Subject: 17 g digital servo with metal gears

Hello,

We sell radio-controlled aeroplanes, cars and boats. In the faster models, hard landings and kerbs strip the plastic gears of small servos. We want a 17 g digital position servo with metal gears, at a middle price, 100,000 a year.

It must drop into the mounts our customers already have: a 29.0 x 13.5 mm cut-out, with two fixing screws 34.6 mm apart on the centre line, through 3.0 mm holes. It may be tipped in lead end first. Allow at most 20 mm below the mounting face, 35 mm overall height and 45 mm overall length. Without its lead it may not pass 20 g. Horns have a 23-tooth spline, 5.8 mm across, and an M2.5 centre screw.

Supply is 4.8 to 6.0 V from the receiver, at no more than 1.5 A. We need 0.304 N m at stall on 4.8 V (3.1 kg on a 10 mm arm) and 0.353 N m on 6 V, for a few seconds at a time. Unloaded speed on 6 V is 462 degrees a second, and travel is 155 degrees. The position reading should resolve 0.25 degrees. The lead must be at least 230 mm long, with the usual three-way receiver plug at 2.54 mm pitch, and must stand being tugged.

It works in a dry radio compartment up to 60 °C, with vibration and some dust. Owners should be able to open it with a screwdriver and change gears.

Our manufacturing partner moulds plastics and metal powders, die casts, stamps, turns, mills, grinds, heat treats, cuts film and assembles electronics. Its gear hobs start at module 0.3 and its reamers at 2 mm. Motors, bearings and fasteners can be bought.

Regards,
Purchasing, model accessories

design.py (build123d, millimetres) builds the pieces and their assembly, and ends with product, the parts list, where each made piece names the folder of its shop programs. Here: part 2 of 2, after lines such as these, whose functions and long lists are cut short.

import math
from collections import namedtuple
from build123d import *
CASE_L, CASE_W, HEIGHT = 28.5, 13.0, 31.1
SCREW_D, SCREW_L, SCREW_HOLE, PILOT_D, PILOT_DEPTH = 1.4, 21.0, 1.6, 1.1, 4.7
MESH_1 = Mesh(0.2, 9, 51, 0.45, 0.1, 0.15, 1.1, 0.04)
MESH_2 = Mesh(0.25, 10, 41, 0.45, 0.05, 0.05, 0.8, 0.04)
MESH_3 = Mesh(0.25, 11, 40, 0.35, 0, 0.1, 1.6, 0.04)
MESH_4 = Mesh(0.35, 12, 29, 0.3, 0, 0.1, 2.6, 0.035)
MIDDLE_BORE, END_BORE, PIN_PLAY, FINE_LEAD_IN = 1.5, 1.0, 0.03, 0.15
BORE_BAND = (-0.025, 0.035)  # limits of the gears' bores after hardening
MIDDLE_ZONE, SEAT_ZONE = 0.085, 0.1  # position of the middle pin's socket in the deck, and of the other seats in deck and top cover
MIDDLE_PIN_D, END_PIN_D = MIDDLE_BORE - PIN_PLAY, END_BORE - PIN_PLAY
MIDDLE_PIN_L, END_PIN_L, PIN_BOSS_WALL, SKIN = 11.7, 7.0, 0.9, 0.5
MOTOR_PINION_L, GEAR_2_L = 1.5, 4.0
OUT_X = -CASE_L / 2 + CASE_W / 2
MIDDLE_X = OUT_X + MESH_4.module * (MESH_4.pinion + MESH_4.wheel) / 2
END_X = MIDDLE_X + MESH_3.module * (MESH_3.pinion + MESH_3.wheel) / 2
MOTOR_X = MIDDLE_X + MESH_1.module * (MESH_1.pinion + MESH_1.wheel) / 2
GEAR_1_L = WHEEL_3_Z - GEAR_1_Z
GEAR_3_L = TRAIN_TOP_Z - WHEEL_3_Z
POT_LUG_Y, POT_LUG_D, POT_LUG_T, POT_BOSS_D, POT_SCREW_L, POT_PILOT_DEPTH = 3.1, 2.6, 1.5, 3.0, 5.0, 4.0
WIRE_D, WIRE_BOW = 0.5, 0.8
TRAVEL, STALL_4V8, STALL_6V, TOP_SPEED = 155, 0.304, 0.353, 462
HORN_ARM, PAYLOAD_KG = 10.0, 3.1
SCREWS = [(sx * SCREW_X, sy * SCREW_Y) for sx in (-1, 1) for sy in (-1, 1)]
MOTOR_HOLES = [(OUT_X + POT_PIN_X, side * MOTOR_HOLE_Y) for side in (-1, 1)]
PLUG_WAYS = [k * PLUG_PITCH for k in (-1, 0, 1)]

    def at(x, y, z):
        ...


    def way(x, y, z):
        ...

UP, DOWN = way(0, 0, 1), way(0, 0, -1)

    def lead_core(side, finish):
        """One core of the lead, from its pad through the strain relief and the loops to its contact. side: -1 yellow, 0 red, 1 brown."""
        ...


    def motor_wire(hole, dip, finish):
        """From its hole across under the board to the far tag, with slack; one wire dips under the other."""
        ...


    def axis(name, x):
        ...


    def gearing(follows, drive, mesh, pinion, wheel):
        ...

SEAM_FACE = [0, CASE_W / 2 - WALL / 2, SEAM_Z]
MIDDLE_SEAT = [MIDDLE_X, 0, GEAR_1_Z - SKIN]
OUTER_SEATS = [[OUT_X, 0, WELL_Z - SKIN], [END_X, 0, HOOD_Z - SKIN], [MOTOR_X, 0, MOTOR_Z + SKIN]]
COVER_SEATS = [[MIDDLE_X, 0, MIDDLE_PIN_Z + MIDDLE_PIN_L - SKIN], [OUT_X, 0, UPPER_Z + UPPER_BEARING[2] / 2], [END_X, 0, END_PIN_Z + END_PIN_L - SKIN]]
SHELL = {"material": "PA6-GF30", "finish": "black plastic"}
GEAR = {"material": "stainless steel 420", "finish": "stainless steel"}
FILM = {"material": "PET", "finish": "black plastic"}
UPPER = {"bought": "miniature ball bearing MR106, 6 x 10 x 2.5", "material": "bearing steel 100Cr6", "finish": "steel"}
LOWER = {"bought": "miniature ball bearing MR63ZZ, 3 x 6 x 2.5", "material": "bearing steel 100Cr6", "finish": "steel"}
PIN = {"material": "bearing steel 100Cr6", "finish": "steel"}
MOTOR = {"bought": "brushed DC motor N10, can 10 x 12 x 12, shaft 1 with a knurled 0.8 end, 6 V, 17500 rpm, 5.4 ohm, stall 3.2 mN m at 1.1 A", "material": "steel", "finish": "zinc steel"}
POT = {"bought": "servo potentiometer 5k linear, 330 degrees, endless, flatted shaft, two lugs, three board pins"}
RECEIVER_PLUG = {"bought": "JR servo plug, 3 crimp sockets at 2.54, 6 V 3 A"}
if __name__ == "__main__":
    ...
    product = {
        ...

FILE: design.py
        "pieces": {
            "Middle case": {"folder": "middle_case", **SHELL},
            "Top cover": {"folder": "top_cover", **SHELL},
            "Bottom cover": {"folder": "bottom_cover", **SHELL},
            "Strain relief": {"folder": "strain_relief", "material": "TPE", "finish": "black rubber"},
            "Label": {"folder": "label", **FILM},
            "Badge": {"folder": "badge", **FILM},
            "Motor pad": {"folder": "motor_pad", "material": "foam", "finish": "black rubber"},
            "Output gear": {"folder": "output_gear", **GEAR},
            "Gear 3": {"folder": "gear_3", **GEAR},
            "Gear 2": {"folder": "gear_2", **GEAR},
            "Gear 1": {"folder": "gear_1", **GEAR},
            "Motor pinion": {"folder": "motor_pinion", **GEAR, "material": "stainless steel 17-4PH"},
            "Control board": {"folder": "control_board", "material": "FR4", "finish": "green plastic"},
            "Case screw": {"bought": f"TAPPING {SCREW_D}x{SCREW_L:g}", "finish": "blackened steel"},
            "Potentiometer screw": {"bought": f"TAPPING {SCREW_D}x{POT_SCREW_L:g}", "finish": "zinc steel"},
            "Upper bearing inner ring": {**UPPER, "grams": 0.2},
            "Upper bearing outer ring": {**UPPER, "grams": 0.35},
            "Lower bearing inner ring": {**LOWER, "grams": 0.08},
            "Lower bearing outer ring": {**LOWER, "grams": 0.2},
            "Middle pin": {"bought": f"hardened and ground steel pin {MIDDLE_PIN_D:g} h6 x {MIDDLE_PIN_L:g}", **PIN, "grams": 0.16},
            "End pin": {"bought": f"hardened and ground steel pin {END_PIN_D:g} h6 x {END_PIN_L:g}", **PIN, "grams": 0.04},
            "Motor": {**MOTOR, "grams": 4.5},  # the armature is weighed with the can
            "Motor shaft": {**MOTOR, "grams": 0.1},
            "Potentiometer": {**POT, "material": "PBT-GF30", "finish": "black plastic", "grams": 0.45},
            "Potentiometer shaft": {**POT, "material": "acetal (POM)", "finish": "black plastic", "grams": 0.03},
            "Plug housing": {**RECEIVER_PLUG, "material": "PA6", "finish": "black plastic", "grams": 0.2},
            "Plug contact": {**RECEIVER_PLUG, "material": "phosphor bronze", "finish": "brass", "grams": 0.05},
        },
        # The bearings' inner rings are sliding fits that the journals carry round; teeth and pins run in grease, which is no piece
        "bodies": {
            "case": ["Middle case-1"],
            "output": ["Output gear-1", "Upper bearing inner ring-1", "Lower bearing inner ring-1", "Potentiometer shaft-1"],
            "gear 3": ["Gear 3-1"],
            "gear 2": ["Gear 2-1"],
            "gear 1": ["Gear 1-1"],
            "rotor": ["Motor shaft-1", "Motor pinion-1"],
        },
        # The strain relief is shut in by the screwed shells. The board lies on its ribs, held by the potentiometer's pins.
        "joins": [
            ["Motor pinion-1", "Motor shaft-1", "press"],
            ["Upper bearing outer ring-1", "Top cover-1", "press"],
            ["Lower bearing outer ring-1", "Middle case-1", "press"],
            ["Middle pin-1", "Middle case-1", "press"],
            ["End pin-1", "Middle case-1", "press"],  # the top cover's sockets slide over both pins
            ["Motor-1", "Middle case-1", "press"],  # between the four ribs
            ["Potentiometer shaft-1", "Output gear-1", "press"],  # a light push between the socket's ribs
            ["Potentiometer-1", "Control board-1", "solder"],
            ["Label-1", "Middle case-1", "glue"],  # labels, badge and pad are self-adhesive
            ["Label-2", "Middle case-1", "glue"],
            ["Badge-1", "Top cover-1", "glue"],
            ["Motor pad-1", "Bottom cover-1", "glue"],
        ],
        "joints": [
            {**axis("output", OUT_X), "range": [-TRAVEL / 2, TRAVEL / 2]},
            axis("gear 3", MIDDLE_X), axis("gear 2", END_X), axis("gear 1", MIDDLE_X), axis("rotor", MOTOR_X),
        ],
        "couples": [
            gearing("gear 3", "output", MESH_4, "Gear 3-1", "Output gear-1"),
            gearing("gear 2", "gear 3", MESH_3, "Gear 2-1", "Gear 3-1"),
            gearing("gear 1", "gear 2", MESH_2, "Gear 1-1", "Gear 2-1"),
            gearing("rotor", "gear 1", MESH_1, "Motor pinion-1", "Gear 1-1"),
        ],
        # The motor gives 3.09 mN m an ampere above 0.06 A, and has 5.8 ohm with lead and bridge. Through 204:1 at 65% efficiency
        # that is 0.31 N m and 403 degrees a second on 4.8 V, and 0.40 N m and 512 degrees a second on 6 V.
        # Rated and peak are the stall torques on 4.8 and 6 V, which the motor bears for seconds only
        "drives": [{"joint": "output", "by": ["Motor-1", "Motor shaft-1"], "rated": STALL_4V8, "peak": STALL_6V, "speed": TOP_SPEED, "brake": False}],
        # The payload is the stall load on 4.8 V; it hangs on the user's horn, which is not sold with the servo
        "tools": [{"on": "Output gear-1", "at": at(OUT_X + HORN_ARM, 0, HEIGHT), "payload_kg": PAYLOAD_KG}],
        # Supply: 4.8 to 6 V, 1.1 A at stall, from the receiver by the red (+) and brown (ground) cores to J1; 28 AWG cores and 3 A contacts.
        # Logic: 3.3 V, 10 mA, from the regulator U2, for the controller U1, the bridge's inputs and the potentiometer.
        # Command: pulses of 700 to 2300 us by the yellow core through R1 to U1; its firmware, loaded through TP1, is no part of this design
        # Motor: by two wires, red and black, from the H-bridge Q1 to Q4 (5 A), which also brakes it; Q5 and Q6 interlock the legs.
        # Potentiometer: three pins through the board, for 3.3 V, the wiper to U1's converter, and ground. Its gap of 30 degrees lies opposite the centre, and R6 holds the wiper low there.
        # The servo has no holding brake, fan or stop button; the receiver's switch cuts its supply.
        # Lead and motor wires come soldered to the board; the potentiometer's pins and the motor's tags are soldered from the open base once it is seated.
        "cables": [
            lead_core(-1, "#ffc400 plastic"), lead_core(0, "#f0440c plastic"), lead_core(1, "#4a2018 plastic"),
            *map(motor_wire, MOTOR_HOLES, (0, WIRE_D), ("red plastic", "black plastic")),
        ],
        "order": [
            {"put": ["Middle case-1"]},
            {"put": ["Lower bearing outer ring-1", "Lower bearing inner ring-1"], "from": UP, "travel": 10},
            {"put": ["Middle pin-1", "End pin-1"], "from": UP, "travel": 10},
            {"group": "motor", "steps": [{"put": ["Motor-1", "Motor shaft-1"]}, {"put": ["Motor pinion-1"], "from": UP, "travel": 4}]},
            {"put": ["@motor"], "from": DOWN, "travel": 20},
            {"put": ["Potentiometer-1", "Potentiometer shaft-1"], "from": DOWN, "travel": 18},
            {"put": ["Potentiometer screw-1", "Potentiometer screw-2"], "from": DOWN, "travel": 16},
            {"put": ["Gear 1-1"], "from": UP, "travel": 12},
            {"put": ["Gear 2-1"], "from": UP, "travel": 10},
            {"put": ["Gear 3-1"], "from": UP, "travel": 10},
            # The board is still out, so that a post of the nest backs the potentiometer while the output gear goes on
            {"put": ["Output gear-1"], "from": UP, "travel": 15},
            {"group": "cover", "steps": [
                {"put": ["Top cover-1"]}, {"put": ["Upper bearing inner ring-1", "Upper bearing outer ring-1"], "from": DOWN, "travel": 12}]},
            {"put": ["@cover"], "from": UP, "travel": 16},
            {"put": ["Control board-1"], "from": DOWN, "travel": 6},
            {"put": ["Strain relief-1"], "from": DOWN, "travel": 6},
            {"group": "base", "steps": [{"put": ["Bottom cover-1"]}, {"put": ["Motor pad-1"], "from": UP, "travel": 5}]},
            {"put": ["@base"], "from": DOWN, "travel": 6},
            {"put": [f"Case screw-{k + 1}" for k in range(len(SCREWS))], "from": DOWN, "travel": 24},
            {"put": ["Label-1"], "from": way(0, -1, 0), "travel": 6},
            {"put": ["Label-2"], "from": way(0, 1, 0), "travel": 6},
            {"put": ["Badge-1"], "from": UP, "travel": 6},
            # The plug comes crimped on the lead and is held by it alone
            {"put": ["Plug housing-1", *[f"Plug contact-{k + 1}" for k in range(len(PLUG_WAYS))]], "from": UP, "travel": 10},
        ],
        "show": [
            {"move": {"output": TRAVEL / 2}, "seconds": 1.2}, {"move": {"output": -TRAVEL / 2}, "seconds": 2},
            {"move": {"output": 45}, "seconds": 1.2}, {"move": {"output": -45}, "seconds": 1}, {"move": {"output": 0}, "seconds": 0.6},
        ],
        # The seats of the deck and the top cover set the gears' centres, and every bore is gauged after hardening.
        "tolerances": {
            "Middle case": {"datums": [SEAM_FACE, MIDDLE_SEAT, OUTER_SEATS[0]],
                            "features": [{"at": MIDDLE_SEAT, "position": MIDDLE_ZONE}, *[{"at": seat, "position": SEAT_ZONE} for seat in OUTER_SEATS]]},
            "Top cover": {"datums": [SEAM_FACE, *COVER_SEATS[:2]], "features": [{"at": seat, "position": SEAT_ZONE} for seat in COVER_SEATS]},
            **{gear: {"features": [{"at": [0, 0, length / 2], "d": bore, "size": BORE_BAND}]}
               for gear, bore, length in (("Gear 1", MIDDLE_BORE, GEAR_1_L), ("Gear 2", END_BORE, GEAR_2_L), ("Gear 3", MIDDLE_BORE, GEAR_3_L))},
        },
        # The watts are the most that it draws, at stall on 6 V.
        "spec": {"grams": 19, "volts": 6, "watts": 6.6, "loads": [{"joint": "output", "newton_metres": STALL_6V}]},
    }
